Makers of small left-hand-drive cars need an instrument cluster that the driver reads at a glance, by day and by night, through the steering wheel. It shows engine speed, road speed and fuel level on pointer gauges, carries ten warning lamps and two turn arrows, and has a small display for distance. No lit lamp may light its neighbour. The driver changes or clears the trip distance from the seat.

The dashboard is fixed. It offers one 5 mm screw at top centre. A ledge 161 mm below the screw's axis has two slots 140 mm apart, each 19 mm wide and 9 mm front to back. Their rear faces lie in the plane against which the screw clamps, and the ledge ends 4 mm in front of the slots. The harness ends at the back in one latching 2 x 3 plug of 4.2 mm pitch, with supply and data bus.

In house or through regular suppliers we stamp, die-cast, machine, mould, coat, engrave, die-cut and assemble boards, and we buy catalogue parts. We have no screen printing.

| Target | Value |
|---|---|
| Volume | 300,000 a year |
| Factory cost | 24 euros or less |
| Size over everything | at most 325 wide, 200 high, 105 mm deep |
| Mass | at most 0.75 kg |
| Main scales | 0 to 8,000 rpm and 0 to 200 km/h, at least 90 mm across and 220 degrees |
| Parallax, eye 10 degrees above the axis | at most 1.5 km/h |
| Visible display | at least 30 x 40 mm |
| Trip control | 2 to 5 N, at most 2 mm of travel |
| Abuse | 50 N push and 30 N sideways on the trip control; 50 N palm on the window |
| Supply | 9 to 16 V, at most 0.5 A at 12 V |
| Surroundings | -30 to 85 °C |

**Design reasoning**

## What the brief turns into

The driver looks down at the scales, so pointer height costs accuracy. A palm, a finger and a knock are the hard loads. Heat is the quiet one: at 85 °C plastics and circuit board grow by different amounts. At 300,000 a year, tools are cheap per piece, while extra pieces and hand work are not.

Positions below are in mm from the dial's face, positive toward the driver.

## Fitting three gauges and a display into 325 mm

A scale 100 mm across needs a tube 118 mm across at its foot. I put the two main hubs 160 mm apart, which leaves 160 - 118 = 42 mm between the tubes for a 39 mm display opening. The small fuel gauge sits above it, between the turn arrows.

| Question | Taken | Alternative, and why it loses |
|---|---|---|
| Layout | two large gauges, one small between them | Three equal ones in a row: 325 - 14 for walls leaves 104 mm each, and a scale of 104 - 18 = 86 mm, under the 90 asked |
| Scale lighting | LEDs behind one milky film | A moulded light guide per scale: three more pieces to make and fit, against the cost aim |
| Gauge drives | behind the board | In front of it, their bodies reach 22.5 mm below the shaft, into lamp cells that start 18.5 mm from it |
| Trip control | stalk through the window | A switch elsewhere in the dashboard needs a second lead; the brief gives one plug |
| Window | 2 mm acrylic with its own hooks | Glass adds about 0.04 m² x 2 mm x 1,310 kg/m³ = 0.1 kg, which takes 0.66 kg past the limit, and it can't carry hooks |

## One white housing as the backbone

The light housing is white polypropylene, which reflects well, is light and tolerates bending hooks. Its troughs follow the scales. Lines alone would show no range, so numerals 4.5 mm high stand inside the ticks, as large as the lamp cells leave room for. The main troughs start 31.6 mm from the hub to light them; from 37 mm, up to 5.4 mm of the "200" would stay dark. Twelve LEDs at 23 degrees span 253 degrees behind each 250 degree scale, one more lights the unit below each main hub, and three serve the fuel gauge. Each lamp and arrow has its own cell, whose 1.5 mm wall meets the back of the film to keep its neighbour dark; leakage through wall and film is to be tested.

Two feet, 18 mm wide, enter the dashboard's slots. Hot, each moves 70 x 0.00012 x 65 = 0.55 mm outward, less the dashboard's growth, and has 0.5 mm of play; the buyer must name the dashboard's material, or the feet must be narrower. The tabs of housing and mask lie on each other under the dashboard screw, with 7 mm holes that allow 1 mm of error each way.

Polypropylene grows about 105 millionths per degree more than the board. Three pegs therefore sit in slots whose centre lines cross at one point. The farthest peg is 81 mm away and shifts 81 x 0.000105 x 65 = 0.55 mm when hot; its slot allows 0.8 mm.

## Pointers that read true from above

An air-core movement holds its pointer by coil current alone and needs damping. I buy geared stepper motors with 315 degrees of travel, whose gears hold the reading. Their six coils take 6 x 5 V / 260 ohm = 0.12 A.

The blade must leave the hub high, because the cap latches under it, but it falls to 4.2 mm at the tip's top edge. From 10 degrees above, that shifts the reading by 4.2 x tan 10° = 0.74 mm at 38 mm radius. This is 1.1 degrees, or 0.9 km/h. A level blade at 8.2 mm would err by 1.7 km/h.

LEDs beside each shaft shine up into the pointer's hub, where 45 degree conical mirrors turn the light into the blade. The cap hides the hub.

The main rings lean back 12.5 degrees, which lowers their top edge and uncovers more of the scale from above.

## A stalk that a hard push can't drive into the board

The stalk slides in housing, mask and window. Its collar stops on the housing after 1.3 mm. The switch closes at 0.7 mm and has 0.4 mm of travel left at the stop, so a 50 N push goes into the housing. A 30 N knock at the tip acts 18 mm from the window's bore: 540 N·mm on a 4.4 mm rod gives 65 MPa. That asks for glass-filled nylon, which breaks near 110 MPa when moist at 23 °C; its strength at 85 °C is still to be compared.

## Closing it without a screw at every corner

Six hooks hold the window, six the rear cover and two the mask. A ramp on each catch keeps the arm bent and pulls the joint tight. Polypropylene relaxes in heat, so four screws also clamp cover, board, housing and mask, each with 7.4 mm in its boss.

The window rests on the visor's edge, so a palm's push bypasses the hooks. To pass its bar, a hook 16 mm long and 1.6 mm thick bends 1.2 mm: 1.5 x 1.6 x 1.2 / 16² = 1.1% strain in the plain arm, and nearly 2% on its guide rib. Acrylic breaks near 4%, and the ramp keeps a third of the bend for good: if a heat test crazes the arm, it must be longer.

## Materials and processes

| Piece | Material | Process, and what it asks |
|---|---|---|
| Window | heat-resistant acrylic | moulded in a polished tool; even 2 mm wall, gate out of sight |
| Mask | black PC-ABS | moulded; drafted tubes, hollow top block |
| Light housing, rear cover | white and black PP | moulded; cells and wells open along the pull |
| Dial | milky PC film, 0.5 mm | die-cut, coated black with lamp cells masked, scales, numerals and units engraved 0.25 mm deep |
| Rings | PC-ABS | moulded, painted silver, heat-staked; straight lugs |
| Pointers | red PC | moulded; polished mirrors, short bore core; opaque white coat underneath, masked where light enters the hub |
| Caps | PC-ABS | moulded; slot lets them spring off the core |
| Stalk | PA6-GF30 | moulded, tool split along its axis |
| Display holder | white PC | moulded; pockets along the pull |
| Display light guide | acrylic | moulded and polished |
| Diffuser, gasket | milky PC film, black foam | die-cut |
| Board | FR4, 1.6 mm | etched, drilled, routed, populated |

Bought: three motors, the switch, the display glass, four 2.9 x 16 screws, and the board's plug header, LEDs and chips.

## Order of assembly

1. Solder switch and motors to the board. Add display holder, light guide, diffuser, glass and gasket, and solder the glass's pins.
2. Lay this module into the housing from behind and snap on the rear cover.
3. Turn over and lay in the dial. Snap caps onto pointers and press these onto the shafts, with rods through the cover backing the motors.
4. Stake the rings into the mask, insert the stalk from behind, and snap the mask on.
5. Drive the four screws from behind, blow clean, and snap on the window.

## Check against the brief

| Target | Verdict |
|---|---|
| Volume | not shown; the time to engrave 300,000 dials a year has to be worked out |
| Cost | not costed, which must be done before release; the film dial, hooks and single board serve it |
| Size | met: 292 x 180 x 91 mm of 325 x 200 x 105, stalk and tab included |
| Mass | estimated at 0.66 kg; to be weighed |
| Main scales | met: 100 mm, 250 degrees, for 90 and 220; numerals 0 to 8 with "1000/min", and 0 to 200 with "km/h" |
| Parallax | met: 0.9 km/h at the tip, of 1.5 |
| Display | met: 34 x 45 mm, for 30 x 40 |
| Trip control | met: 2.5 N, within 2 to 5; 1.3 mm of 2 |
| Abuse | stalk worked out above; the housing's stop, the window's thin bore and the palm load to be tested |
| Supply | 5.5 W / 12 V = 0.46 A of 0.5 A, an estimate until all LED currents are added up; the units' two LEDs take 2 x 0.02 A; to be tested from 9 to 16 V |
| -30 to 85 °C | to be tested |
| Dashboard and plug | feet and tab fit at room temperature: 18 x 8.7 mm in slots of 19 x 9, and 160.5 mm from screw to cover edge for 161; heat is open; the cover leaves 26 x 21 mm for the plug, whose fit is to be tested |

Weak spots that stay open:

- The ten warning lamps are missed as long as they have no symbols. The buyer has to say what each one warns of. Before release, the symbols must be engraved through a black coat that covers the lamp cells too. The model still lacks the symbols and that coat.
- A main pointer hides a strip up to 1.4 mm wide of the numeral it points at.
- From 10 degrees above, the rings cover the outer edge of the scales at the top. The ticks' inner ends stay visible. Reading at a glance through the steering wheel must be tried from the seat; if it fails, the rings must be lower.
- Hot copper cuts coil current to about 5 / (260 x 1.25) = 15 mA, and less after the controller's own resistance; the torque left must be set against the pointer's need.
- The supply protection is meant for a load dump that the alternator suppresses, not for a raw one; the buyer has yet to say which the cars have.
- The shells meet without a seal; vents are meant to limit fogging, still to be tried in the cold.
- The balance of light between pointers, scales and display must be set on first samples.

design.py (build123d, millimetres) builds the pieces and their assembly, and ends with product, the parts list, where each made piece names the folder of its shop programs. Its other words: bodies: what moves as one, the first standing still; joins: how the copies of a body hold; joints: a tree, each at 0 in the pose drawn; holds_by: the pair that keeps a setting, or hand, or load; stops: copies that meet at the end of a range; followers: pushed along until they touch; order: each copy with the way it comes from, and how far; show: about six seconds of the product at work; stands: false if it is held, hung or bolted down; mounted: what a wall, door or bench holds; set: formed after fitting; part_of: the larger machine; yearly: how many are made in a year; spec: the ratings, loads, sizes and flows of such a product. Part 1 of 2:

FILE: design.py
"""Car instrument cluster. The pieces are drawn with x to the right, y up and z toward the driver; z = 0 is the dial's face."""
from math import asin, degrees, radians, sqrt, tan

from build123d import *


WALL, RIB, PLAY = 2, 1.5, 0.2
DRAFT, DEEP_DRAFT = 1, 0.6
SIDES = (-1, 1)

# Gauges
HUB_X, FUEL_Y = 80, 39
TACHO, SPEEDO, FUEL = (-HUB_X, 0), (HUB_X, 0), (0, FUEL_Y)
HUBS = (TACHO, SPEEDO, FUEL)
SWEEP, FUEL_SWEEP = 250, 180  # of the scales
LOBE_X, LOBE_Y, LOBE_R = 138, 58, 55  # dial and housing round the main gauges
# Scales: hub, sweep, divisions, and the radii of a main tick's inner end, of a half tick's, and of the band's two edges
SCALES = {"tacho": (TACHO, SWEEP, 8, 41.3, 43.8, (47, 50)), "speedo": (SPEEDO, SWEEP, 10, 41.3, 43.8, (47, 50)), "fuel": (FUEL, FUEL_SWEEP, 4, 13.6, 14.6, (17.2, 20.2))}
TICK_W, ENGRAVE = 2, 0.25
# Lettering: numerals at the main ticks, and other texts with their middles
NUMERALS, NUMERAL_R = [(TACHO, range(9)), (SPEEDO, range(0, 201, 20))], 36.1
LEGENDS = [("1000/min", (-HUB_X, -41)), ("km/h", (HUB_X, -41)), ("E", (-16.4, FUEL_Y - 4.5)), ("F", (16.4, FUEL_Y - 4.5))]
LETTER_W, LETTER_H, LETTER_GAP = 1.8, 4, 1
# Strokes: x, y of the lower end and x, y of the upper, in letter widths and heights
LEFT, RIGHT, LOW, MID, TOP = (0, 0, 0, 1), (1, 0, 1, 1), (0, 0, 1, 0), (0, 0.5, 1, 0.5), (0, 1, 1, 1)
LEFT_LOW, LEFT_TOP, RIGHT_LOW, RIGHT_TOP = (0, 0, 0, 0.5), (0, 0.5, 0, 1), (1, 0, 1, 0.5), (1, 0.5, 1, 1)
LETTERS = {"0": [LEFT, RIGHT, LOW, TOP], "1": [LEFT], "2": [TOP, RIGHT_TOP, MID, LEFT_LOW, LOW], "3": [RIGHT, LOW, MID, TOP],
           "4": [LEFT_TOP, MID, RIGHT], "5": [TOP, LEFT_TOP, MID, RIGHT_LOW, LOW], "6": [LEFT, TOP, MID, RIGHT_LOW, LOW],
           "7": [TOP, RIGHT], "8": [LEFT, RIGHT, LOW, MID, TOP], "E": [LEFT, LOW, MID, TOP], "F": [LEFT, MID, TOP],
           "k": [LEFT, (0.1, 0.2, 1, 0.55), (1, 0, 0.45, 0.33)], "m": [LEFT_LOW, (0.8, 0, 0.8, 0.5), (1.6, 0, 1.6, 0.5), (0, 0.5, 1.6, 0.5)],
           "/": [(0, 0, 0.6, 1)], "h": [LEFT, MID, RIGHT_LOW], "i": [LEFT_LOW, (0, 0.8, 0, 0.85)], "n": [LEFT_LOW, MID, RIGHT_LOW]}
DIAL_T = 0.5
DIAL_CORNERS = [(8, 82, 2), (8, 66, 2), (45, 66, 8), (53, LOBE_Y, 8), (LOBE_X, LOBE_Y, LOBE_R), (LOBE_X, -LOBE_Y, LOBE_R)]  # x, y, radius
DIAL_PEGS, DIAL_PEG_D, DIAL_PEG_TOP = [(s * 47, 52) for s in SIDES], 4, 0.5
WINDOW_W, WINDOW_H, WINDOW_Y = 34, 45, -17.5

# Pointers: tip radius and cap diameter
LONG, SHORT = (38, 13.2), (15.2, 10.4)
BLADE_W, TIP_W, BLADE_Z, BLADE_TOP, TIP_Z, TIP_TOP = 2.4, 1.2, 4.8, 8.2, 2.6, 4.2
CAP_Z, CAP_TOP, CAP_WALL = 1.5, 8, 1.2
CAP_GRIP, CAP_BEAD, CAP_BARB, CAP_CATCH = 0.08, 0.25, 0.5, BLADE_Z - PLAY
STEM_D, STEM_END, SHAFT_GRIP = 4, -9, 0.03
COLLECTOR = 1.6  # radius of the hub's conical mirrors about the blade's root, in hub radii

# Rings and their tubes: ring radius, height of its face, tilt, radius of the tube's foot
LARGE, SMALL = (54.5, 27, 12.5, 59), (23.3, 13, 0, 26.5)
RING_W, RING_T, LIP_T = 3.4, 1.6, 1.6
NECK_T, LUG_L, HEAD_W, HEAD_T = 1.2, 6, 2.2, 1  # lugs on the neck are heat-staked over the back of the lip
LIP_BACK = -RING_T - LIP_T

# Visor: its outline runs clockwise from the top in arcs of (radius, turn)
VISOR_TOP = 75.3
VISOR_ARCS = [(410, -12.8), (68.3, -77.2), (77, -54), (50.5, -61), (96, 25)]
VISOR_WALL, FLOOR_T, PANEL_SINK = 2.7, 2.5, 0.7
PANEL = [(57, 63, 20), (74, 46, 3), (34, 7, 3)]
MASK_WINDOW = (39, 55, -18)  # width, height, centre
ARROW_X, ARROW_Y = 34, 50
ARROW = [(-5, 2.8), (-0.6, 2.8), (-0.6, 5.5), (5, 0), (-0.6, -5.5), (-0.6, -2.8), (-5, -2.8)]

# Lens: (y, z) on its concave front, and the ears that carry its hooks: top middle, top right, bottom right
LENS_CURVE = [(80, 29.5), (0, 38), (-80, 57)]
LENS_GAP, SKIRT, LENS_BOSS_Z = 0.3, 8, 42
EARS = [[(-24, 60), (24, 60), (24, 74), (9, 78.2), (-9, 78.2), (-24, 74)],
        [(78, 50), (114, 50), (105.5, 68), (78, 68)],
        [(108, -63.8), (135, -63.8), (138.8, -30), (108, -30)]]
EAR_R, EAR_BLEND, FRONT_Z = 3, 6, 60
LENS_PINS, LENS_PIN_D, LENS_PIN_Z = [(s * 83, 68.2) for s in SIDES], 2.8, (22.5, 29)

# Top block and tab
BLOCK_Y, BLOCK_Z = 63, 18
POCKETS, POCKET_W = [(20.5, 75.6), (32, 75.2), (43.5, 74.4)], 6.2  # x, floor
BLIND_HOLE, BLIND_D = (52.5, 77.2), 6.8
END_POCKET_W, CHANNEL_W = 12, 11
CORE_OUTS = [(7.2, 15.8, 75, 83), (25, 27.5, 74.4, 82), (36.5, 39, 73.6, 81.2), (56.4, 71, 70.4, 74.7), (72.6, 76.2, 68.6, 76.5)]  # x0, x1, y0, y1
TONGUE = (18, 46, 1, 1.6)  # from x, to x, thickness, length
TAB_W, TAB_TOP, TAB_HOLE_Y, TAB_HOLE_D = 29, 104.4, 94.5, 7  # clears a 5 mm dashboard screw
TAB_FLOOR, GUSSET = (88, 84.8), (99.6, 86.5)  # y at the plate and at the front
WHITE_TAB_W, CHEEK = 34.6, (100, 87)
TAB_R, TAB_ROOT, ABOVE = 4.5, 83, 110  # corner radius; a y inside the top wall; a y clear of the tab

# Reset stalk and switch
STALK_AT, STALK_D, STALK_TIP = (34, -45), 4.4, 61
SLEEVE_D, SLEEVE_BORE, SLEEVE_TOP = 8, 5.8, LENS_BOSS_Z - 1
COLLAR_D, COLLAR_T, STALK_FOOT_D, STROKE = 8, 1.5, 3, 1.3  # the collar ends the stroke on the housing, 0.6 past the switch's contact
SWITCH_W, SWITCH_H, PLUNGER_D, SWITCH_TRAVEL, SWITCH_PRELOAD = 6, 4, 3.5, 2, 0.3
PLUNGER_TOP = SWITCH_H + SWITCH_TRAVEL - SWITCH_PRELOAD

# Light housing, board and rear cover
CASE_CORNERS = [(0, 89.5, 530), (78, 79, 6), (78, LOBE_Y, 4.5), (LOBE_X, LOBE_Y, LOBE_R), (LOBE_X, -63, LOBE_R)]
FLANGE_W, BOARD_Z, BOARD_T = 2.8, -14, 1.6
FLANGE_Z, BOARD_BACK = BOARD_Z + WALL, BOARD_Z - BOARD_T
COVER_Z, COVER_DRAFT = -30, 12
# Reflector troughs: radii at the dial, radii at the floor, angles of the LEDs
LARGE_TROUGH, FUEL_TROUGH = ((31.6, 51), (40.5, 48.5), [270, *[90 + 23 * (k - 5.5) for k in range(12)]]), ((8.4, 21), (8.8, 19), (15, 90, 165))
TROUGHS = list(zip(HUBS, (LARGE_TROUGH, LARGE_TROUGH, FUEL_TROUGH)))
TROUGH_Z, LED_HOLE_D, LED_TOP = -11, 7, BOARD_Z + 1.9
LAMP_R, LAMP_ANGLES = 25, range(200, 341, 35)
LAMP_D, ARROW_CELL_D, HUB_CELL_D = 10, 13, 14
# The board sits on three slots that point at its middle, so that the housing can grow with heat
BOARD_PEGS, PEG_D, PEG_HOLE_D, PEG_SLOT = [*[(s * 30, 26) for s in SIDES], (0, -55)], 2.8, 3, 4.4
SCREWS = [(s * x, y) for s in SIDES for x, y in ((60, 64), (45, -50))]
SCREW_D, SCREW_L, PILOT_D, SCREW_HOLE_D, BOSS_D, BOSS_L, WELL_D = 2.9, 16, 2.3, 4.2, 6.4, 9, 7
SCREW_SEAT = BOARD_BACK - WALL
FOOT_X, FOOT_W, FOOT_END, FOOT_H = 70, 18, -74, (10, 6)  # two feet plug into slots of the dashboard; height at the root and at the end
COVER_POSTS, POST_D, ANVIL_D = [(s * x, y) for s in SIDES for x, y in (STALK_AT, (128, 0))], 6, 5
PLUG_AT, PLUG_OPENING = (0, 68), (26, 21)  # takes a latching Mini-Fit Jr. 2 x 3 plug, 4.2 mm pitch, whose latch is pressed outside the cover
HEADER_PEGS = [(s * 8.9, PLUG_AT[1] + 0.5) for s in SIDES]
VENTS, VENT = [(s * x, -38) for s in SIDES for x in range(64, 97, 8)], (2.5, 18)

# Snap hooks: x, y of the arm's barbed face, the way the barb points along y, z of the edge that it catches
HOOK_W, HOOK_T, COVER_HOOK_T, BARB, NOSE, SLOT_W = 9, 1.6, 2.4, 1.4, 3.6, 10.6
# The catch is a square land and then a ramp. Hooks are drawn free: latched, the ramp keeps the arm bent by the preload and pulls the joint tight
RAMP, HOOK_PRELOAD = tan(radians(30)), 0.4
CATCH = [(BARB, -PLAY), (PLAY + HOOK_PRELOAD + PLAY / RAMP, -PLAY), (0, (PLAY + HOOK_PRELOAD) * RAMP)]
LENS_HOOKS = [(0, 78.4, 1, 6), *[(s * 96.5, 68.4, 1, 6) for s in SIDES], (0, -62.4, -1, 28), *[(s * 125.5, -64, -1, 28) for s in SIDES]]
LENS_ARM, LOOP_H, LOOP_W = 16, 15, 14
GUIDE_RIB, GUIDE_RIB_D = (0, -0.4), 2
TOP_HOOKS = [(s * 65, 75, 1, -5.5) for s in SIDES]
BAR_W = 14.4
COVER_CATCH = COVER_Z + NOSE + 1
COVER_HOOKS = [(s * x, y, way, COVER_CATCH) for s in SIDES for x, y, way in ((40, 72, 1), (100, 12, 1), (64, -56, -1))]

# Display stack: it runs 9 past the window's top, so that the LEDs, the guide's turn and the bright strip beside it lie under the black gasket
GLASS_W, GLASS_H, GLASS_T, GLASS_Y, PIN_ROW = 39, 60, 2.8, -16, 4.6
GLASS_Y0, GLASS_Y1 = GLASS_Y - GLASS_H / 2, GLASS_Y + GLASS_H / 2
FRAME_T, GASKET_T, GASKET_SQUEEZE, DIFFUSER_T = 1.2, 1.5, 0.5, 0.5  # the housing's frame presses a foam gasket on glass and holder
GLASS_TOP = -DIAL_T - FRAME_T - GASKET_T + GASKET_SQUEEZE
GLASS_Z = GLASS_TOP - GLASS_T
GUIDE_TOP = GLASS_Z - DIFFUSER_T
GUIDE_T, PLAIN_L, STEPS, STEP_L, STEP_H = 4, 3, 24, 2, 0.1  # the guide's back is plain between its leg and its steps
HOLDER_W, HOLDER_H = GLASS_W + 2 * (PLAY + RIB), GLASS_H + 2 * (PLAY + RIB)
PIN_Y = GLASS_Y0 + 1.5
DISPLAY_PINS, HOLDER_PEGS = [(2.54 * k, PIN_Y) for k in range(-2, 3)], [(s * 15, PIN_Y) for s in SIDES]
DISPLAY_LEDS = [(6 * (k - 2.5), GLASS_Y1 - GUIDE_T / 2) for k in range(6)]

# Geared stepper motor, from its shaft and the back of the board
MOTOR_D, MOTOR_H, MOTOR_OFFSET, NOSE_D, SHAFT_D, SHAFT_TOP = 33, 9, -6, 4, 1, 12
MOTOR_TRAVEL = 315  # between its own stops; each pointer is set to zero at the first
MOTOR_PINS = [(s * 11.5, MOTOR_OFFSET + y) for s in SIDES for y in (5, -5)]
MOTOR_PEG, MOTOR_PEG_D, PIN_D, PIN_HOLE_D = (0, -16), 3, 0.6, 0.9

HEIGHT = 75.2  # of the main hubs above the lowest edge


def lean(height, angle=DRAFT):
    return abs(height) * tan(radians(angle))


def prism(face, z0, z1, angle=DRAFT):
    """The face, drawn from z0 to z1, narrowing by the draft angle."""
    with BuildPart() as body:
        with BuildSketch(Plane.XY.offset(z0)):
            add(face)
        extrude(amount=z1 - z0)
        draft([f for f in body.faces() if abs(f.normal_at().Z) < 0.01], Plane.XY.offset(z0), angle if z1 > z0 else -angle)
    return body.part


def block(x0, x1, y0, y1, z0, z1, angle=DRAFT):
    with BuildSketch() as plan:
        with Locations(((x0 + x1) / 2, (y0 + y1) / 2)):
            Rectangle(abs(x1 - x0), abs(y1 - y0))
    return prism(plan.sketch, z0, z1, angle)


def pin(at, d, z0, z1, angle=DRAFT):
    with BuildSketch() as plan:
        with Locations(at):
            Circle(d / 2)
    return prism(plan.sketch, z0, z1, angle)


def across(profile, width):
    """A profile of (y, z) points, drawn along x to both sides."""
    with BuildPart() as body:
        with BuildSketch(Plane.YZ):
            Polygon(*profile, align=None)
        extrude(amount=width / 2, both=True)
    return body.part


def along(profile, width):
    """A profile of (x, z) points, drawn along y to both sides."""
    return Rot(Z=-90) * across(profile, width)


def turned(profile):
    """A profile of (r, z) points, revolved about z."""
    with BuildPart() as body:
        with BuildSketch(Plane.XZ):
            Polygon(*profile, align=None)
        revolve(axis=Axis.Z)
    return body.part


def outline(corners, grow=0):
    """A symmetric outline from the rounded corners (x, y, radius) of its right half."""
    corners = [*corners, *[(-x, y, r) for x, y, r in reversed(corners) if x]][::-1]
    with BuildSketch() as plan:
        with BuildLine():
            FilletPolyline(*[c[:2] for c in corners], radius=[c[2] for c in corners], close=True)
        make_face()
        if grow:
            offset(amount=grow, kind=Kind.INTERSECTION)
    return plan.sketch


def visor_outline(grow=0):
    with BuildSketch() as plan:
        with BuildLine():
            at, way = Vector(0, VISOR_TOP + grow), Vector(1, 0)
            for radius, turn in VISOR_ARCS:
                arc = JernArc(at, way, radius + (grow if turn < 0 else -grow), turn)
                at, way = arc @ 1, arc % 1
            Line(at, (0, at.Y))
            mirror(about=Plane.YZ)
        make_face()
    return plan.sketch


def behind_lens(depth):
    """All that lies more than depth behind the lens's face."""
    with BuildPart() as body:
        with BuildSketch(Plane.YZ):
            with BuildLine():
                arc = ThreePointArc(*[(y, z - depth) for y, z in LENS_CURVE])
                Polyline(arc @ 1, (-200, (arc @ 1).Y), (-200, -100), (200, -100), (200, (arc @ 0).Y), arc @ 0)
            make_face()
        extrude(amount=250, both=True)
    return body.part


def station(x, y, way, catch):
    return Location((x, y, catch), (0, 0, 90 - 90 * way))


def hook(arm, pad, thick=HOOK_T):
    """A snap hook: the barb points to +y and its ramp bears on an edge PLAY from the origin, the arm rises to its root, and a pad ties it to the wall there."""
    top, half = arm + pad, HOOK_W / 2
    edge = [(half - lean(arm + NOSE), -NOSE), (half, arm), (half - lean(pad), top)]
    with BuildPart() as body:
        add(across([*CATCH, (-lean(top), top), (-thick - lean(top, 1.5), top), (-thick + lean(NOSE, 1.5), -NOSE),
                    (-PLAY, -NOSE), (BARB, -0.7)], HOOK_W + 1))
        with BuildSketch(Plane.XZ):
            Polygon(*edge, *[(-x, z) for x, z in reversed(edge)], align=None)
        extrude(amount=5, both=True, mode=Mode.INTERSECT)
    return body.part


def hook_way(z0, z1, out=PLAY, thick=HOOK_T):
    """The opening that a hook passes, with room for the arm to bend; it narrows from z0 to z1."""
    more = lean(z1 - z0)
    return block(-HOOK_W / 2 - 0.6 - more, HOOK_W / 2 + 0.6 + more, -thick - BARB - 0.4 - more, out + lean(z0), z0, z1)


def lens_body(inset):
    """The lens as a solid, inset from its face and its skirt."""
    rim = visor_outline(LENS_GAP + WALL - inset)
    with BuildSketch() as ears:
        for corners in EARS:
            Polygon(*corners, align=None)
        mirror(about=Plane.YZ)
        if inset:
            offset(amount=-inset, kind=Kind.INTERSECTION)
        fillet(ears.vertices(), EAR_R - inset)
    with BuildSketch() as plan:
        add([rim, ears.sketch])
        fillet([v for v in plan.vertices() if all(v.distance_to(u) > 0.01 for u in rim.vertices() + ears.vertices())], EAR_BLEND + inset)
    with BuildPart() as body:
        add(prism(plan.sketch, 0, FRONT_Z, DEEP_DRAFT))
        add(behind_lens(inset), mode=Mode.INTERSECT)
    return body.part


def lens_bore():
    return pin(STALK_AT, STALK_D + 2 * PLAY + 0.3, LENS_BOSS_Z + 8, LENS_BOSS_Z)


def make_lens():
    with BuildPart() as lens:
        add(lens_body(0))
        fillet(lens.faces().sort_by(SortBy.AREA).filter_by(GeomType.CYLINDER)[-1].edges(), 1)
        add(lens_body(WALL), mode=Mode.SUBTRACT)
        add(behind_lens(SKIRT), mode=Mode.SUBTRACT)
        for place in LENS_HOOKS:
            add([station(*place) * part for part in (hook(LENS_ARM, SKIRT - WALL), pin(GUIDE_RIB, GUIDE_RIB_D, -PLAY, LENS_ARM + SKIRT - RIB))])
        add([pin(at, LENS_PIN_D, *LENS_PIN_Z) for at in LENS_PINS])
        add(pin(STALK_AT, STALK_D + 2.8, LENS_BOSS_Z + 4.5, LENS_BOSS_Z))
        add(lens_bore(), mode=Mode.SUBTRACT)
        with Locations((*STALK_AT, LENS_BOSS_Z)):
            Cone(STALK_D / 2 + 0.9, STALK_D / 2, 1.2, align=(Align.CENTER, Align.CENTER, Align.MIN), mode=Mode.SUBTRACT)  # leads the stalk in
    return lens.part


def ring_place(hub, size):
    return Location((*hub, size[1]), (-size[2], 0, 0))


TUBES = list(zip(HUBS, (LARGE, LARGE, SMALL)))


def tube(hub, size, inside):
    """The cone from the dial up to a ring, or the room in it."""
    radius, foot = (size[0] - 1, size[3] - WALL) if inside else (size[0] + 0.8, size[3])
    with BuildPart() as body:
        with BuildSketch(Location(hub)):
            Circle(foot)
        with BuildSketch(Plane(ring_place(hub, size)).offset(-RING_T - LIP_T * inside)):
            Circle(radius)
        loft(ruled=True)
    return body.part


def loop(x, y, way, catch):
    """A loop for a lens hook on two ribs down the visor, and the room behind its bar."""
    more = lean(catch + LOOP_H, DEEP_DRAFT)
    inner, outer, reach = LOOP_W / 2 - RIB, LOOP_W / 2 + more, 40
    with BuildPart() as body:
        add(block(-outer, outer, -reach, PLAY + WALL + more, -catch, LOOP_H, DEEP_DRAFT))
        add(block(-inner, inner, -reach - 1, PLAY + lean(LOOP_H, DEEP_DRAFT), LOOP_H, -catch, DEEP_DRAFT), mode=Mode.SUBTRACT)
    behind = across([(PLAY, 0), (-WALL, -catch), (5, -catch), (5, 0)], 2 * LOOP_W)
    return [station(x, y, way, catch) * part for part in (body.part.cut(behind), body.part.intersect(behind)[0])]


def mask_core_outs():
    """The hollows in the back of the top block, those over the dial's pegs, and the bore of the stalk's sleeve."""
    _, y, _, catch = LENS_HOOKS[0]
    return [*[block(s * x0, s * x1, y0, y1, 0, BLOCK_Z - WALL) for s in SIDES for x0, x1, y0, y1 in CORE_OUTS],
            block(-CHANNEL_W / 2 - 0.3, CHANNEL_W / 2 + 0.3, y, y + WALL + 0.8, 0, catch),
            *[pin(at, DIAL_PEG_D + 5 * PLAY, 0, DIAL_PEG_TOP + PLAY) for at in DIAL_PEGS],
            pin(STALK_AT, SLEEVE_BORE, 0, SLEEVE_TOP, DEEP_DRAFT)]


def tongue(grow=0):
    """The lip of the mask that laps the housing's top wall."""
    x0, x1, thick, length = TONGUE
    with BuildPart() as body:
        with BuildSketch():
            add(outline(CASE_CORNERS, 5 * grow))
            add(outline(CASE_CORNERS, -thick - grow), mode=Mode.SUBTRACT)
            with BuildSketch(mode=Mode.INTERSECT):
                with Locations(*[(s * (x0 + x1) / 2, 80) for s in SIDES]):
                    Rectangle(x1 - x0 + 2 * grow, 20)
        extrude(amount=-length - grow)
    return body.part


def tab_plate(width, top):
    with BuildSketch() as plan:
        with Locations((0, top - 12)):
            RectangleRounded(width, 24, TAB_R)
    return plan.sketch


TAB_UNDERSIDE = [(TAB_FLOOR[1], 0), (TAB_FLOOR[0] - WALL, FLANGE_Z)]


def black_tab():
    plate, inner = FLANGE_Z + WALL, TAB_W / 2 - RIB - PLAY
    with BuildPart() as tab:
        add(prism(tab_plate(TAB_W, TAB_TOP), FLANGE_Z, BLOCK_Z))
        add(across([*TAB_UNDERSIDE, (ABOVE, FLANGE_Z), (ABOVE, plate), (GUSSET[0], plate), (GUSSET[1], BLOCK_Z), (TAB_ROOT, BLOCK_Z), (TAB_ROOT, 0)], 2 * TAB_W), mode=Mode.INTERSECT)
        with BuildPart(mode=Mode.SUBTRACT) as scoop:
            add(block(-inner, inner, BLOCK_Y, ABOVE, BLOCK_Z, plate))
            add(across([(TAB_FLOOR[0], plate), (ABOVE, plate), (ABOVE, BLOCK_Z), (TAB_FLOOR[1], BLOCK_Z)], TAB_W), mode=Mode.INTERSECT)
            fillet(scoop.edges().group_by(Axis.Y)[1], WALL)
        with Locations((0, TAB_HOLE_Y, FLANGE_Z)):
            Cylinder(TAB_HOLE_D / 2, 2 * WALL, mode=Mode.SUBTRACT)
    return tab.part

def make_mask():
    with BuildPart() as mask:
        # top block with its tab and pockets
        with BuildSketch(mode=Mode.PRIVATE) as plan:
            add(outline(CASE_CORNERS))
            split(bisect_by=Plane.XZ.offset(-BLOCK_Y), keep=Keep.BOTTOM)
        add(prism(plan.sketch, 0, BLOCK_Z))
        fillet(mask.edges().group_by(Axis.Z)[-1].sort_by(Axis.Y)[1:], RIB)
        add([black_tab(), tongue()])
        for s in SIDES:
            add([block(s * x - POCKET_W / 2, s * x + POCKET_W / 2, floor, ABOVE, BLOCK_Z, WALL) for x, floor in POCKETS], mode=Mode.SUBTRACT)
            add(pin((s * BLIND_HOLE[0], BLIND_HOLE[1]), BLIND_D, BLOCK_Z, WALL), mode=Mode.SUBTRACT)
        add([block(x - END_POCKET_W / 2, x + END_POCKET_W / 2, y - 0.9, ABOVE, BLOCK_Z, 0) for x, y, *_ in TOP_HOOKS], mode=Mode.SUBTRACT)
        # channel and bar for the lens's middle hook
        _, y, _, catch = LENS_HOOKS[0]
        add(block(-CHANNEL_W / 2, CHANNEL_W / 2, BLOCK_Y, ABOVE, BLOCK_Z, WALL), mode=Mode.SUBTRACT)
        add(block(-CHANNEL_W / 2 - 1, CHANNEL_W / 2 + 1, y + PLAY, y + PLAY + WALL, catch, BLOCK_Z))
        # visor, loops and floor
        add(prism(visor_outline(), 0, FRONT_Z, DEEP_DRAFT).intersect(behind_lens(WALL)))
        add([loop(*place)[0] for place in LENS_HOOKS[1:]])
        add([station(*place) * pin(GUIDE_RIB, GUIDE_RIB_D + 5 * PLAY, LOOP_H, 0) for place in LENS_HOOKS], mode=Mode.SUBTRACT)
        add(prism(visor_outline(-VISOR_WALL + lean(FRONT_Z, DEEP_DRAFT)), FRONT_Z, FLOOR_T, DEEP_DRAFT), mode=Mode.SUBTRACT)
        add(prism(outline(PANEL), FLOOR_T, FLOOR_T - PANEL_SINK, 55), mode=Mode.SUBTRACT)
        # gauge tubes, each with a lip for its ring
        for hub, size in TUBES:
            add(tube(hub, size, False))
            add(tube(hub, size, True), mode=Mode.SUBTRACT)
            seat = size[0] - RING_W + NECK_T + PLAY
            add(ring_place(hub, size) * turned([(0, LIP_BACK), (seat, LIP_BACK), (seat + 0.5, -RING_T), (0, -RING_T)]), mode=Mode.SUBTRACT)
        # windows for the display and the turn arrows, and the stalk's sleeve
        with BuildSketch():
            with Locations((0, MASK_WINDOW[2])):
                RectangleRounded(*MASK_WINDOW[:2], 1)
            for s in SIDES:
                Polygon(*[(s * (ARROW_X + x), ARROW_Y + y) for x, y in ARROW[::-s]], align=None)
        extrude(amount=FLOOR_T, mode=Mode.SUBTRACT)
        add(pin(STALK_AT, SLEEVE_D, FLOOR_T, SLEEVE_TOP, DEEP_DRAFT))
        add(mask_core_outs(), mode=Mode.SUBTRACT)
        add([station(*place) * hook(BLOCK_Z - WALL - place[3], WALL) for place in TOP_HOOKS])
        # screw bosses, which also locate the mask in the housing
        add([pin(at, BOSS_D, 0, -BOSS_L) for at in SCREWS])
        add([pin(at, PILOT_D, -BOSS_L, 0, DEEP_DRAFT) for at in SCREWS], mode=Mode.SUBTRACT)
    return mask.part


def ring(radius, lugs, staked):
    """The lugs are moulded straight, and staked into heads of the same volume."""
    bore = radius - RING_W
    neck = bore + NECK_T
    root = NECK_T - 0.2
    width, length = (HEAD_W - 0.1, HEAD_T) if staked else (root, (HEAD_W - 0.1) * HEAD_T / root)
    with BuildPart() as lug:
        with BuildSketch(Plane.XZ):
            with Locations((bore + 0.1, LIP_BACK)):
                Rectangle(width, length, align=(Align.MIN, Align.MAX))
        revolve(axis=Axis.Z, revolution_arc=degrees(LUG_L / neck))
    with BuildPart() as part:
        add(turned([(bore, -0.8), (neck, 0), (radius - 0.4, 0), (radius, -0.4), (radius, -RING_T), (neck, -RING_T), (neck - 0.1, LIP_BACK), (bore + 0.1, LIP_BACK)]))
        with PolarLocations(0, lugs, 40):
            add(lug.part)
    return part.part


def make_large_ring(staked=True):
    return ring(LARGE[0], 4, staked)


def make_small_ring(staked=True):
    return ring(SMALL[0], 3, staked)


def scale_lines(sweep, divisions, tick_r, half_r, band):
    """The band's two edges, the U of the main tick at zero, and the first half tick, about the scale's hub."""
    zero, u = 90 + sweep / 2, TICK_W / 2
    edges = [CenterArc((0, 0), r, zero + degrees(asin(u / r)), -sweep - 2 * degrees(asin(u / r))) for r in band]
    end = sqrt(band[1] ** 2 - u ** 2)
    tick = Line((end, u), (tick_r + u, u)) + CenterArc((tick_r + u, 0), u, 90, 180) + Line((tick_r + u, -u), (end, -u))
    half = Line((band[0], 0), (half_r, 0))
    return [Wire(edge.edges()) for edge in edges], Wire(tick.edges()).rotate(Axis.Z, zero), Wire(half.edges()).rotate(Axis.Z, zero - sweep / divisions / 2)


def groove(line):
    """The cut of a 90 degree graver along a line."""
    with BuildPart() as cut:
        with BuildSketch(Plane(line @ 0, x_dir=(0, 0, 1), z_dir=line % 0)):
            Polygon((-ENGRAVE, 0), (ENGRAVE, -2 * ENGRAVE), (ENGRAVE, 2 * ENGRAVE), align=None)
        sweep(path=line)
    return cut.part


def lettering(text):
    """A text about the origin, in strokes as wide as the scales' lines."""
    widths = [LETTER_W * max(max(x0, x1) for x0, _, x1, _ in LETTERS[c]) for c in text]
    x = -(sum(widths) + LETTER_GAP * (len(text) - 1)) / 2
    with BuildSketch() as plan:
        for c, width in zip(text, widths):
            for x0, y0, x1, y1 in LETTERS[c]:
                a = Vector(x + LETTER_W * x0, LETTER_H * (y0 - 0.5))
                b = Vector(x + LETTER_W * x1, LETTER_H * (y1 - 0.5))
                with Locations((a + b) * 0.5):
                    Rectangle((b - a).length + 2 * ENGRAVE, 2 * ENGRAVE, rotation=Vector(1, 0).get_angle(b - a))
            x += width + LETTER_GAP
    return plan.sketch


def labels():
    """Each text on the dial, with its middle."""
    return LEGENDS + [(str(n), polar(hub, NUMERAL_R, 90 + SWEEP / 2 - SWEEP * k / (len(row) - 1))) for hub, row in NUMERALS for k, n in enumerate(row)]


DIAL_HOLES = [(TACHO, LONG[1] - 2), (SPEEDO, LONG[1] - 2), (FUEL, SHORT[1] - 2), (STALK_AT, COLLAR_D + 2),
              *[(at, DIAL_PEG_D + 2 * PLAY) for at in DIAL_PEGS], *[(at, WELL_D + 2 * PLAY) for at in SCREWS if at[1] < 0]]


def make_dial():
    # One closed, milky film: it spreads the light behind the scales and over each lamp cell. Its face is black, and smoked over the cells.
    with BuildPart() as dial:
        with BuildSketch():
            add(outline(DIAL_CORNERS))
            with Locations((0, WINDOW_Y)):
                RectangleRounded(WINDOW_W, WINDOW_H, 1, mode=Mode.SUBTRACT)
            for at, d in DIAL_HOLES:
                with Locations(at):
                    Circle(d / 2, mode=Mode.SUBTRACT)
        extrude(amount=-DIAL_T)
        for hub, span, divisions, *radii in SCALES.values():
            edges, tick, half = scale_lines(span, divisions, *radii)
            with Locations(hub):
                add([groove(edge) for edge in edges], mode=Mode.SUBTRACT)
                with PolarLocations(0, divisions + 1, 0, -span, endpoint=True):
                    add(groove(tick), mode=Mode.SUBTRACT)
                with PolarLocations(0, divisions, 0, -span):
                    add(groove(half), mode=Mode.SUBTRACT)
        with BuildSketch():
            add([Location(at) * lettering(text) for text, at in labels()])
        extrude(amount=-ENGRAVE, mode=Mode.SUBTRACT)
    return dial.part


def blade_underside(tip, cap_d):
    """Outside the cap the blade sinks toward the dial."""
    return [(cap_d / 2 + 1, BLADE_Z), (tip, TIP_Z)]


def pointer(tip, cap_d):
    """The blade lies along +x; two mirrors in the hub turn the light into it."""
    hub_r, hub_top = cap_d / 2 - CAP_WALL, CAP_TOP - CAP_WALL
    tail, mirror_r, hub_t = 0.4 - hub_r, COLLECTOR * hub_r, hub_top - BLADE_Z
    with BuildPart() as part:
        with BuildSketch(mode=Mode.PRIVATE) as plan:
            Polygon((tail, -BLADE_W / 2), (cap_d / 2, -BLADE_W / 2), (tip, -TIP_W / 2), (tip, TIP_W / 2), (cap_d / 2, BLADE_W / 2), (tail, BLADE_W / 2), align=None)
        add(prism(plan.sketch, TIP_Z, BLADE_TOP))
        add(along([(tail, BLADE_Z), *blade_underside(tip, cap_d), (tip, TIP_TOP), (cap_d / 2, BLADE_TOP), (tail + 1, BLADE_TOP), (tail, BLADE_TOP - 1)], 2 * BLADE_W),
            mode=Mode.INTERSECT)
        # The opaque white underside covers the stem and a band of its width. Light enters beside it, where a 45 degree cone under the cap aims it at the blade's root
        with BuildPart():
            add(Pos(X=hub_r) * turned([(0, BLADE_Z), (mirror_r, BLADE_Z), (mirror_r - hub_t, hub_top), (0, hub_top)]))
            add(block(-cap_d, cap_d, -STEM_D / 2, STEM_D / 2, BLADE_Z, hub_top))
            with BuildSketch(Plane.XY.offset(BLADE_Z)):
                Circle(hub_r + CAP_GRIP / 2)
            extrude(amount=hub_t, mode=Mode.INTERSECT)
        # Three flats in the stem's bore press on the standard 1.0 mm gauge shaft, and the bore's end sets the height
        add(pin((0, 0), STEM_D, BLADE_Z, STEM_END))
        with BuildSketch(Plane.XY.offset(STEM_END)) as bore:
            RegularPolygon((SHAFT_D - SHAFT_GRIP) / 2, 3, major_radius=False)
            fillet(bore.vertices(), 0.35)
        extrude(amount=BOARD_BACK + SHAFT_TOP - STEM_END, mode=Mode.SUBTRACT)
        add(turned([(0, STEM_END), (SHAFT_D, STEM_END), (0, STEM_END + SHAFT_D)]), mode=Mode.SUBTRACT)
    return part.part


def make_long_pointer():
    return pointer(*LONG)


def make_short_pointer():
    return pointer(*SHORT)


def cap_room(d):
    """The hollow of a cap, with two beads that lie under the pointer's hub."""
    bore, under = d / 2 - CAP_WALL, CAP_TOP - CAP_WALL
    bead = across([(bore + PLAY, BLADE_Z + 0.1), (bore - CAP_BEAD, BLADE_Z - 0.4), (bore - CAP_BEAD, BLADE_Z - 0.7), (bore + PLAY, BLADE_Z - 2.2)], d)
    return turned([(0, CAP_Z), (0, under), (bore, under), (bore, BLADE_Z), (bore + 0.15, CAP_Z)]) - [bead, bead.mirror(Plane.XZ)]


def cap(d):
    """The slot lets the cap spring open, and two barbs at its mouth latch under the blade."""
    side, crest = BLADE_W / 2 + PLAY, BLADE_W / 2 - CAP_BARB
    mouth = [(crest, CAP_CATCH), (crest, CAP_CATCH - 0.5), (side, CAP_Z)]
    with BuildPart() as part:
        add(pin((0, 0), d + PLAY, CAP_Z, CAP_TOP))
        fillet(part.edges().sort_by(Axis.Z)[-1], 0.4)
        add(cap_room(d), mode=Mode.SUBTRACT)
        add(block(CAP_WALL - d / 2 + 0.1, d, -side, side, CAP_TOP, CAP_CATCH), mode=Mode.SUBTRACT)
        add(Pos(X=d / 2) * across([*mouth, *[(-y, z) for y, z in reversed(mouth)]], d), mode=Mode.SUBTRACT)
    return part.part


def make_large_cap():
    return cap(LONG[1])


def make_small_cap():
    return cap(SHORT[1])


def make_stalk():
    r, foot = STALK_D / 2, BOARD_Z + PLUNGER_TOP
    with BuildPart() as stalk:
        add(turned([(0, foot), (STALK_FOOT_D / 2, foot), (r, foot + 2), (r, -COLLAR_T), (COLLAR_D / 2, -COLLAR_T), (COLLAR_D / 2, 0),
                    (r, 0), (r, STALK_TIP - 10), (r - 0.3, STALK_TIP), (0, STALK_TIP)]))
        fillet(stalk.edges().sort_by(Axis.Z)[-1], 0.6)
    return stalk.part


def polar(hub, radius, angle):
    return tuple(Vector(hub) + Vector(radius, 0).rotate(Axis.Z, angle))[:2]


LAMPS = [polar(hub, LAMP_R, angle) for hub in (TACHO, SPEEDO) for angle in LAMP_ANGLES]
ARROWS = [(s * ARROW_X, ARROW_Y) for s in SIDES]
SCALE_LEDS = [polar(hub, sum(floor) / 2, angle) for hub, (_, floor, angles) in TROUGHS for angle in angles]


def cells(wall):
    """The housing's troughs, lamp cells, screw tubes and stalk guide: their rooms, or with a wall their outsides."""
    top, floor = -DIAL_T, TROUGH_Z - wall
    rounds = [*[(at, LAMP_D, BOARD_Z) for at in LAMPS], *[(at, ARROW_CELL_D, BOARD_Z) for at in ARROWS],
              *[(at, HUB_CELL_D, BOARD_Z) for at in HUBS], *[(at, WELL_D, BOARD_Z) for at in SCREWS],
              (STALK_AT, COLLAR_D + 5 * PLAY, -COLLAR_T - STROKE - wall), (STALK_AT, STALK_D + 4 * PLAY, BOARD_Z + PLUNGER_TOP + 2)]
    return [*[Location(hub) * turned([(a - wall, top), (c - wall, floor), (d + wall, floor), (b + wall, top)]) for hub, ((a, b), (c, d), _) in TROUGHS],
            *[pin(at, d + 2 * wall, top if wall else 0, end) for at, d, end in rounds]]


def display_block(grow, z0, z1):
    """A block with the outline of the display's glass, grown."""
    return block(-GLASS_W / 2 - grow, GLASS_W / 2 + grow, GLASS_Y0 - grow, GLASS_Y1 + grow, z0, z1)


def gasket_seat():
    return display_block(PLAY + RIB + 0.8, -DIAL_T - WALL, -DIAL_T - FRAME_T)


def latch_ways():
    """The ways of the mask's hooks through the housing, and the windows behind the bars that they catch."""
    return [station(*place) * way for place in TOP_HOOKS for way in (hook_way(0, -place[3]), hook_way(BOARD_Z - place[3], 0, WALL + 0.6))]


def latch_notches():
    """The top wall is sunk to the bars at both ends of the top block."""
    return [block(x - SLOT_W / 2, x + SLOT_W / 2, y + PLAY + WALL, ABOVE, 0, FLANGE_Z) for x, y, *_ in TOP_HOOKS]


def case_body(grow, top):
    return prism(outline(CASE_CORNERS, grow + lean(BOARD_Z)), BOARD_Z, top)


def make_light_housing():
    with BuildPart() as housing:
        add(case_body(0, 0))
        add(case_body(-WALL, -DIAL_T - WALL), mode=Mode.SUBTRACT)
        with BuildSketch(Plane.XY.offset(BOARD_Z)):
            add([outline(CASE_CORNERS, FLANGE_W), tab_plate(WHITE_TAB_W, TAB_TOP + 0.4)])
            add(outline(CASE_CORNERS, -1), mode=Mode.SUBTRACT)
            with Locations((0, TAB_HOLE_Y)):
                Circle(TAB_HOLE_D / 2, mode=Mode.SUBTRACT)
        extrude(amount=WALL)
        # cheeks beside the black tab
        for s in SIDES:
            with BuildPart():
                add(block(s * (TAB_W / 2 + PLAY), s * (WHITE_TAB_W / 2), BLOCK_Y, ABOVE, FLANGE_Z, 0))
                add(across([(TAB_ROOT, FLANGE_Z), (CHEEK[0], FLANGE_Z), (CHEEK[1], 0), (TAB_ROOT, 0)], 2 * TAB_W), mode=Mode.INTERSECT)
        # feet: a plate between two ribs
        edge = CASE_CORNERS[-1][1]
        for x in (-FOOT_X, FOOT_X):
            with BuildPart():
                add(block(x - FOOT_W / 2, x + FOOT_W / 2, FOOT_END, edge + 1, BOARD_Z, 0))
                add(block(x - FOOT_W / 2 + WALL, x + FOOT_W / 2 - WALL, FOOT_END - 1, 0, 0, FLANGE_Z), mode=Mode.SUBTRACT)
                add(across([(FOOT_END, BOARD_Z), (0, BOARD_Z), (0, BOARD_Z + FOOT_H[0]), (edge, BOARD_Z + FOOT_H[0]), (FOOT_END, BOARD_Z + FOOT_H[1])], 4 * FOOT_X),
                    mode=Mode.INTERSECT)
        # seats of the dial and of the mask's tongue, pegs for the dial
        with BuildSketch():
            add(outline(DIAL_CORNERS, PLAY))
            Rectangle(4 * HUB_X, 2 * (LOBE_Y + PLAY))
        extrude(amount=-DIAL_T, mode=Mode.SUBTRACT)
        add(tongue(PLAY), mode=Mode.SUBTRACT)
        add([pin(at, DIAL_PEG_D, -DIAL_T, DIAL_PEG_TOP) for at in DIAL_PEGS])
        # light chambers
        add(cells(RIB))
        add(cells(0), mode=Mode.SUBTRACT)
        with BuildSketch(Plane.XY.offset(TROUGH_Z)):
            with Locations(*SCALE_LEDS):
                Circle(LED_HOLE_D / 2)
        extrude(amount=-RIB, mode=Mode.SUBTRACT)
        # frame over the display
        add(gasket_seat(), mode=Mode.SUBTRACT)
        with BuildSketch():
            with Locations((0, WINDOW_Y)):
                RectangleRounded(WINDOW_W + 2, WINDOW_H + 2, 1)
        extrude(amount=-DIAL_T - FRAME_T, mode=Mode.SUBTRACT)
        # bars for the mask's hooks
        for x, y, *_ in TOP_HOOKS:
            add(block(x - BAR_W / 2, x + BAR_W / 2, y - 1, ABOVE, -RIB, BOARD_Z) & case_body(-WALL / 2, 0))
        add(latch_ways() + latch_notches(), mode=Mode.SUBTRACT)
        # pegs for the board and hooks for the cover
        for at in BOARD_PEGS:
            add([pin(at, PEG_D + 1.2, -WALL, BOARD_Z), pin(at, PEG_D, BOARD_Z, BOARD_Z - 4)])
        for place in COVER_HOOKS:
            arm = -COVER_CATCH - DIAL_T - WALL
            add(station(*place) * block(-SLOT_W / 2, SLOT_W / 2, -lean(arm) - PLAY, 3, -COVER_CATCH, arm), mode=Mode.SUBTRACT)
            add(station(*place) * hook(arm, WALL, COVER_HOOK_T))
    return housing.part


def cover_room():
    return prism(outline(CASE_CORNERS, FLANGE_W - WALL), BOARD_Z, COVER_Z + WALL, COVER_DRAFT)


def wells(wall):
    """The cover's wells round the plug, the screws and the barbs: their rooms, or with a wall their outsides."""
    (x, y), (w, h), half = PLUG_AT, PLUG_OPENING, HOOK_W / 2 + 1.2 + wall
    barb_well = block(-half, half, -COVER_HOOK_T - BARB - 1 - wall, 2.6 + wall, COVER_Z - COVER_CATCH, wall)
    return [block(x - w / 2 - wall, x + w / 2 + wall, y - h / 2 - wall, y + h / 2 + wall, COVER_Z, BOARD_BACK),
            *[pin(at, WELL_D + 2 * wall, COVER_Z, BOARD_BACK if wall else SCREW_SEAT) for at in SCREWS],
            *[station(*place) * barb_well for place in COVER_HOOKS]]


def cover_holes():
    return [*[station(*place) * hook_way(0, RIB, thick=COVER_HOOK_T) for place in COVER_HOOKS],
            *[pin(at, SCREW_D + 0.6, SCREW_SEAT, BOARD_BACK) for at in SCREWS]]

def make_rear_cover():
    inside = COVER_Z + WALL
    with BuildPart() as cover:
        add(prism(outline(CASE_CORNERS, FLANGE_W), BOARD_Z, COVER_Z, COVER_DRAFT))
        chamfer(cover.edges().group_by(Axis.Z)[0], 1)
        add(prism(outline(CASE_CORNERS, FLANGE_W + PLAY), BOARD_Z, BOARD_Z - WALL))
        add(cover_room(), mode=Mode.SUBTRACT)
        # posts that back the board
        for at in COVER_POSTS:
            add(pin(at, POST_D, inside, BOARD_BACK))
            add(pin(at, POST_D - 2.8, BOARD_BACK, inside), mode=Mode.SUBTRACT)
        # wells, vents, and holes for the anvils that back the motors while the pointers are pressed on
        add(wells(RIB))
        add(wells(0) + cover_holes(), mode=Mode.SUBTRACT)
        with BuildSketch(Plane.XY.offset(COVER_Z)):
            with Locations(*VENTS):
                SlotOverall(VENT[1], VENT[0], rotation=90)
            with Locations(*HUBS):
                Circle(ANVIL_D / 2)
        extrude(amount=WALL, mode=Mode.SUBTRACT)
    return cover.part


FIXING_HOLES = [*[(at, PEG_HOLE_D) for at in HOLDER_PEGS], *[(at, SCREW_HOLE_D) for at in SCREWS]]
BOARD_HOLES = [*FIXING_HOLES, *[(at, PEG_HOLE_D) for at in HEADER_PEGS],
               *[((x + u, y + v), d + PLAY) for x, y in HUBS for (u, v), d in (((0, 0), NOSE_D), (MOTOR_PEG, MOTOR_PEG_D))]]


def board_outline():
    with BuildSketch() as plan:
        add(outline(CASE_CORNERS, -0.3))
        with Locations(*[(x, y - way) for x, y, way, _ in COVER_HOOKS]):
            RectangleRounded(SLOT_W + 1, COVER_HOOK_T + BARB + 2, 1, mode=Mode.SUBTRACT)
        with Locations(*BOARD_PEGS[:2]):
            SlotOverall(PEG_SLOT, PEG_HOLE_D, mode=Mode.SUBTRACT)
        with Locations(BOARD_PEGS[2]):
            SlotOverall(PEG_SLOT, PEG_HOLE_D, rotation=90, mode=Mode.SUBTRACT)
    return plan.sketch

def make_board():
    # The bare board
    with BuildPart() as board:
        with BuildSketch():
            add(board_outline())
            for at, d in BOARD_HOLES:
                with Locations(at):
                    Circle(d / 2, mode=Mode.SUBTRACT)
            with Locations(*DISPLAY_PINS, *[(x + u, y + v) for x, y in HUBS for u, v in MOTOR_PINS]):
                Circle(PIN_HOLE_D / 2, mode=Mode.SUBTRACT)
        extrude(amount=BOARD_T)
    return board.part


GUIDE_Y0, LEG_Y, GUIDE_BACK = GLASS_Y0 + PIN_ROW, GLASS_Y1 - GUIDE_T, GUIDE_TOP - GUIDE_T
STEPS_Y = LEG_Y - PLAIN_L
MIRROR = [(GLASS_Y1, GUIDE_BACK), (LEG_Y, GUIDE_TOP)]


def under_guide(depth):
    """All that lies more than depth under the edges of the light guide's steps, short of its leg."""
    ends = [(y, GUIDE_BACK + (STEPS_Y - STEP_L + STEP_H - y) * STEP_H / STEP_L - depth) for y in (LEG_Y - PLAY, GUIDE_Y0 - 1)]
    return across([*ends, *[(y, BOARD_Z) for y, _ in reversed(ends)]], 2 * GLASS_W)


def holder_rooms():
    """The pockets for glass, light guide and pins in the holder's front, and the hollow in its back."""
    x, ledge, y0, y1 = GLASS_W / 2 + PLAY, GLASS_Z - PLAY, GUIDE_Y0 - PLAY, GLASS_Y1 + PLAY
    pockets = [display_block(PLAY, GLASS_TOP, ledge), block(-x, x, y0, y1, GLASS_TOP, BOARD_Z) - under_guide(0),
               block(-x, x, GLASS_Y0 - PLAY, y0 - 1.2, GLASS_TOP, BOARD_Z + RIB)]
    funnels = [Location(at) * turned([(0, BOARD_Z), (PIN_HOLE_D / 2, BOARD_Z), (PIN_HOLE_D, BOARD_Z + RIB), (0, BOARD_Z + RIB)]) for at in DISPLAY_PINS]
    return pockets + funnels, block(-x, x, y0, y1, BOARD_Z, GLASS_Z) & under_guide(RIB)


def make_display_holder():
    # A white tray, pegged to the board; its sloping floor backs the light guide, and funnels lead the display's pins into their holes
    pockets, hollow = holder_rooms()
    with BuildPart() as holder:
        add(display_block(PLAY + RIB + lean(GLASS_TOP - BOARD_Z), BOARD_Z, GLASS_TOP))
        add([*pockets, hollow], mode=Mode.SUBTRACT)
        add([pin(at, PEG_D, BOARD_Z, BOARD_BACK - 1) for at in HOLDER_PEGS])
    return holder.part


def make_light_guide():
    # The leg stands over the LEDs, the 45 degree face turns their light along the plate, and each step in its back sends a share to the glass
    steps = [(STEPS_Y - k * STEP_L + rise, GUIDE_BACK + k * STEP_H - rise) for k in range(1, STEPS + 1) for rise in (STEP_H, 0)]
    foot = LED_TOP + 0.3
    with BuildPart() as guide:
        add(block(-GLASS_W / 2, GLASS_W / 2, GUIDE_Y0, GLASS_Y1, GUIDE_TOP, foot))
        add(across([*MIRROR, (GUIDE_Y0, GUIDE_TOP), (GUIDE_Y0, steps[-1][1]), *reversed(steps), (LEG_Y, GUIDE_BACK), (LEG_Y + 0.1, foot), (GLASS_Y1, foot)], 2 * GLASS_W),
            mode=Mode.INTERSECT)
    return guide.part


def make_diffuser():
    with BuildPart() as diffuser:
        with BuildSketch():
            with Locations((0, GLASS_Y + PIN_ROW / 2)):
                RectangleRounded(GLASS_W, GLASS_H - PIN_ROW, 1)
        extrude(amount=DIFFUSER_T)
    return diffuser.part


def make_display_gasket():
    # Self-adhesive foam, drawn free
    with BuildPart() as gasket:
        with BuildSketch():
            with Locations((0, GLASS_Y)):
                RectangleRounded(HOLDER_W, HOLDER_H, 1)
            with Locations((0, WINDOW_Y)):
                RectangleRounded(WINDOW_W + 2, WINDOW_H + 2, 1, mode=Mode.SUBTRACT)
        extrude(amount=GASKET_T)
    return gasket.part


def make_display():
    with BuildPart() as display:
        with BuildSketch():
            with Locations((0, GLASS_Y)):
                Rectangle(GLASS_W, GLASS_H)
        extrude(amount=GLASS_T)
        with BuildSketch():
            with Locations(*DISPLAY_PINS):
                Circle(PIN_D / 2)
        extrude(amount=BOARD_BACK - 1 - GLASS_Z)
    return display.part


def make_screw():
    # Pan-head screw for plastics, 2.9 x 16
    with BuildPart() as screw:
        add(turned([(0, -SCREW_L), (0.3, -SCREW_L), (SCREW_D / 2, 2.3 - SCREW_L), (SCREW_D / 2, 0), (2.75, 0), (2.75, 1.4), (1.8, 2.4), (0, 2.4)]))
        with BuildSketch(Plane.XY.offset(2.4)):
            Rectangle(2.8, 0.7)
            Rectangle(0.7, 2.8)
        extrude(amount=-1.4, mode=Mode.SUBTRACT)
    return screw.part


def make_motor():
    with BuildPart() as motor:
        with BuildSketch():
            with Locations((0, MOTOR_OFFSET)):
                Circle(MOTOR_D / 2)
        extrude(amount=-MOTOR_H)
        for places, d, height in (([(0, 0)], NOSE_D, 3.5), ([MOTOR_PEG], MOTOR_PEG_D, BOARD_T), (MOTOR_PINS, PIN_D, BOARD_T + 1)):
            with BuildSketch():
                with Locations(*places):
                    Circle(d / 2)
            extrude(amount=height)
        with BuildSketch(Plane.XY.offset(1 - MOTOR_H)):
            Circle(SHAFT_D / 2 + 0.03)
        extrude(amount=2 * MOTOR_H, mode=Mode.SUBTRACT)
    return motor.part


def make_motor_shaft():
    with BuildPart() as shaft:
        with BuildSketch(Plane.XY.offset(1 - MOTOR_H)):
            Circle(SHAFT_D / 2)
        extrude(amount=SHAFT_TOP + MOTOR_H - 1)
    return shaft.part


def make_switch():
    with BuildPart() as switch:
        Box(SWITCH_W, SWITCH_W, SWITCH_H, align=(Align.CENTER, Align.CENTER, Align.MIN))
        with Locations((0, 0, SWITCH_H)):
            Hole(PLUNGER_D / 2 + 0.05, SWITCH_H - 1)
    return switch.part


def make_switch_plunger():
    with BuildPart() as plunger:
        with BuildSketch(Plane.XY.offset(PLUNGER_TOP)):
            Circle(PLUNGER_D / 2)
        extrude(amount=1 - SWITCH_H)
    return plunger.part


UPRIGHT = Location((0, 0, HEIGHT), (90, 0, 0))


def put(at=(0, 0), z=0, turn=0):
    return UPRIGHT * Location((*at, z), (0, 0, turn))


if __name__ == "__main__":
    zero, fuel_zero = 90 + SWEEP / 2, 90 + FUEL_SWEEP / 2
    assembly = Compound(children=[
        put() * make_light_housing(),  # Light housing-1
        put() * make_mask(),  # Mask-1
        put() * make_lens(),  # Lens-1
        put() * make_rear_cover(),  # Rear cover-1
        put() * make_dial(),  # Dial-1
        *[UPRIGHT * ring_place(hub, LARGE) * make_large_ring() for hub in (TACHO, SPEEDO)],  # Large ring
        UPRIGHT * ring_place(FUEL, SMALL) * make_small_ring(),  # Small ring-1
        *[put(hub, 0, zero) * make_long_pointer() for hub in (TACHO, SPEEDO)],  # Long pointer
        put(FUEL, 0, fuel_zero) * make_short_pointer(),  # Short pointer-1
        *[put(hub, 0, zero) * make_large_cap() for hub in (TACHO, SPEEDO)],  # Large cap
        put(FUEL, 0, fuel_zero) * make_small_cap(),  # Small cap-1
        put(STALK_AT) * make_stalk(),  # Stalk-1
        put(z=BOARD_BACK) * make_board(),  # Board-1
        *[put(hub, BOARD_BACK) * make_motor() for hub in HUBS],  # Motor
        *[put(hub, BOARD_BACK) * make_motor_shaft() for hub in HUBS],  # Motor shaft
        put(STALK_AT, BOARD_Z) * make_switch(),  # Switch-1
        put(STALK_AT, BOARD_Z) * make_switch_plunger(),  # Switch plunger-1
        put() * make_display_holder(),  # Display holder-1
        put() * make_light_guide(),  # Light guide-1
        put(z=GUIDE_TOP) * make_diffuser(),  # Diffuser-1
        put(z=GLASS_Z) * make_display(),  # Display-1
        put(z=GLASS_TOP) * make_display_gasket(),  # Display gasket-1
        *[put(at, SCREW_SEAT) * Rot(X=180) * make_screw() for at in SCREWS],  # Screw
    ])

FRONT, BACK = [0, -1, 0], [0, 1, 0]
MOTOR = {"bought": f"geared gauge stepper motor 5 V 0.2 W, 260 ohm coils, 180:1, {MOTOR_TRAVEL} degrees between its own stops"}
SWITCH = {"bought": "push switch 6 x 6 x 6 with rubber return dome, closes after 1 mm of its 2 mm travel, 2.5 N, 32 V 50 mA"}
# Each gauge: its joint, hub, pointer, cap, and the number of its motor
GAUGES = [("tacho", TACHO, "Long pointer-1", "Large cap-1", 1), ("speedo", SPEEDO, "Long pointer-2", "Large cap-2", 2),
          ("fuel", FUEL, "Short pointer-1", "Small cap-1", 3)]
RINGS = [("Large ring-1", LARGE), ("Large ring-2", LARGE), ("Small ring-1", SMALL)]

product = {
    "name": "Car instrument cluster",
    "yearly": 300000,
    "pieces": {
        "Light housing": {"folder": "light_housing", "material": "PP", "finish": "#e6e1c8 plastic"},
        "Mask": {"folder": "mask", "material": "PC-ABS", "finish": "black plastic"},
        # For 85 C in a dashboard the acrylic is a heat-resistant grade
        "Lens": {"folder": "lens", "material": "acrylic", "finish": "clear"},
        "Rear cover": {"folder": "rear_cover", "material": "PP", "finish": "black plastic"},
        "Dial": {"folder": "dial", "material": "PC", "finish": "black paint"},
        "Large ring": {"folder": "large_ring", "material": "PC-ABS", "finish": "#c4c6c8 paint", "set": True},
        "Small ring": {"folder": "small_ring", "material": "PC-ABS", "finish": "#c4c6c8 paint", "set": True},
        # The pointers are clear red and white underneath, the diffuser milky; all pass light
        "Long pointer": {"folder": "long_pointer", "material": "PC", "finish": "#d8301e plastic"},
        "Short pointer": {"folder": "short_pointer", "material": "PC", "finish": "#d8301e plastic"},
        "Diffuser": {"folder": "diffuser", "material": "PC", "finish": "white plastic"},
        "Light guide": {"folder": "light_guide", "material": "acrylic", "finish": "clear"},
        "Display holder": {"folder": "display_holder", "material": "PC", "finish": "white plastic"},
        "Display gasket": {"folder": "display_gasket", "material": "foam", "finish": "black foam"},
        "Large cap": {"folder": "large_cap", "material": "PC-ABS", "finish": "#3a3a3c plastic"},
        "Small cap": {"folder": "small_cap", "material": "PC-ABS", "finish": "#3a3a3c plastic"},
        "Stalk": {"folder": "stalk", "material": "PA6-GF30", "finish": "black plastic"},
        "Board": {"folder": "board", "material": "FR4", "finish": "green plastic"},
        "Screw": {"bought": f"TAPPING {SCREW_D}x{SCREW_L}", "finish": "zinc steel"},
        "Motor": {**MOTOR, "material": "PBT-GF30", "finish": "white plastic", "grams": 7},
        "Motor shaft": {**MOTOR, "material": "stainless steel 304", "finish": "steel"},
        "Switch": {**SWITCH, "material": "PA6", "finish": "black plastic"},
        "Switch plunger": {**SWITCH, "material": "silicone", "finish": "grey plastic"},
        "Display": {"bought": "chip-on-glass LCD 39 x 60 with pins, I2C, 5 V 2 mA", "material": "glass", "finish": "#34363a plastic", "grams": 16},
    },
    "bodies": {"frame": ["Light housing-1"], "stalk": ["Stalk-1"], "plunger": ["Switch plunger-1"],
               **{name: [f"Motor shaft-{n}", hand, hub_cap] for name, _, hand, hub_cap, n in GAUGES}},
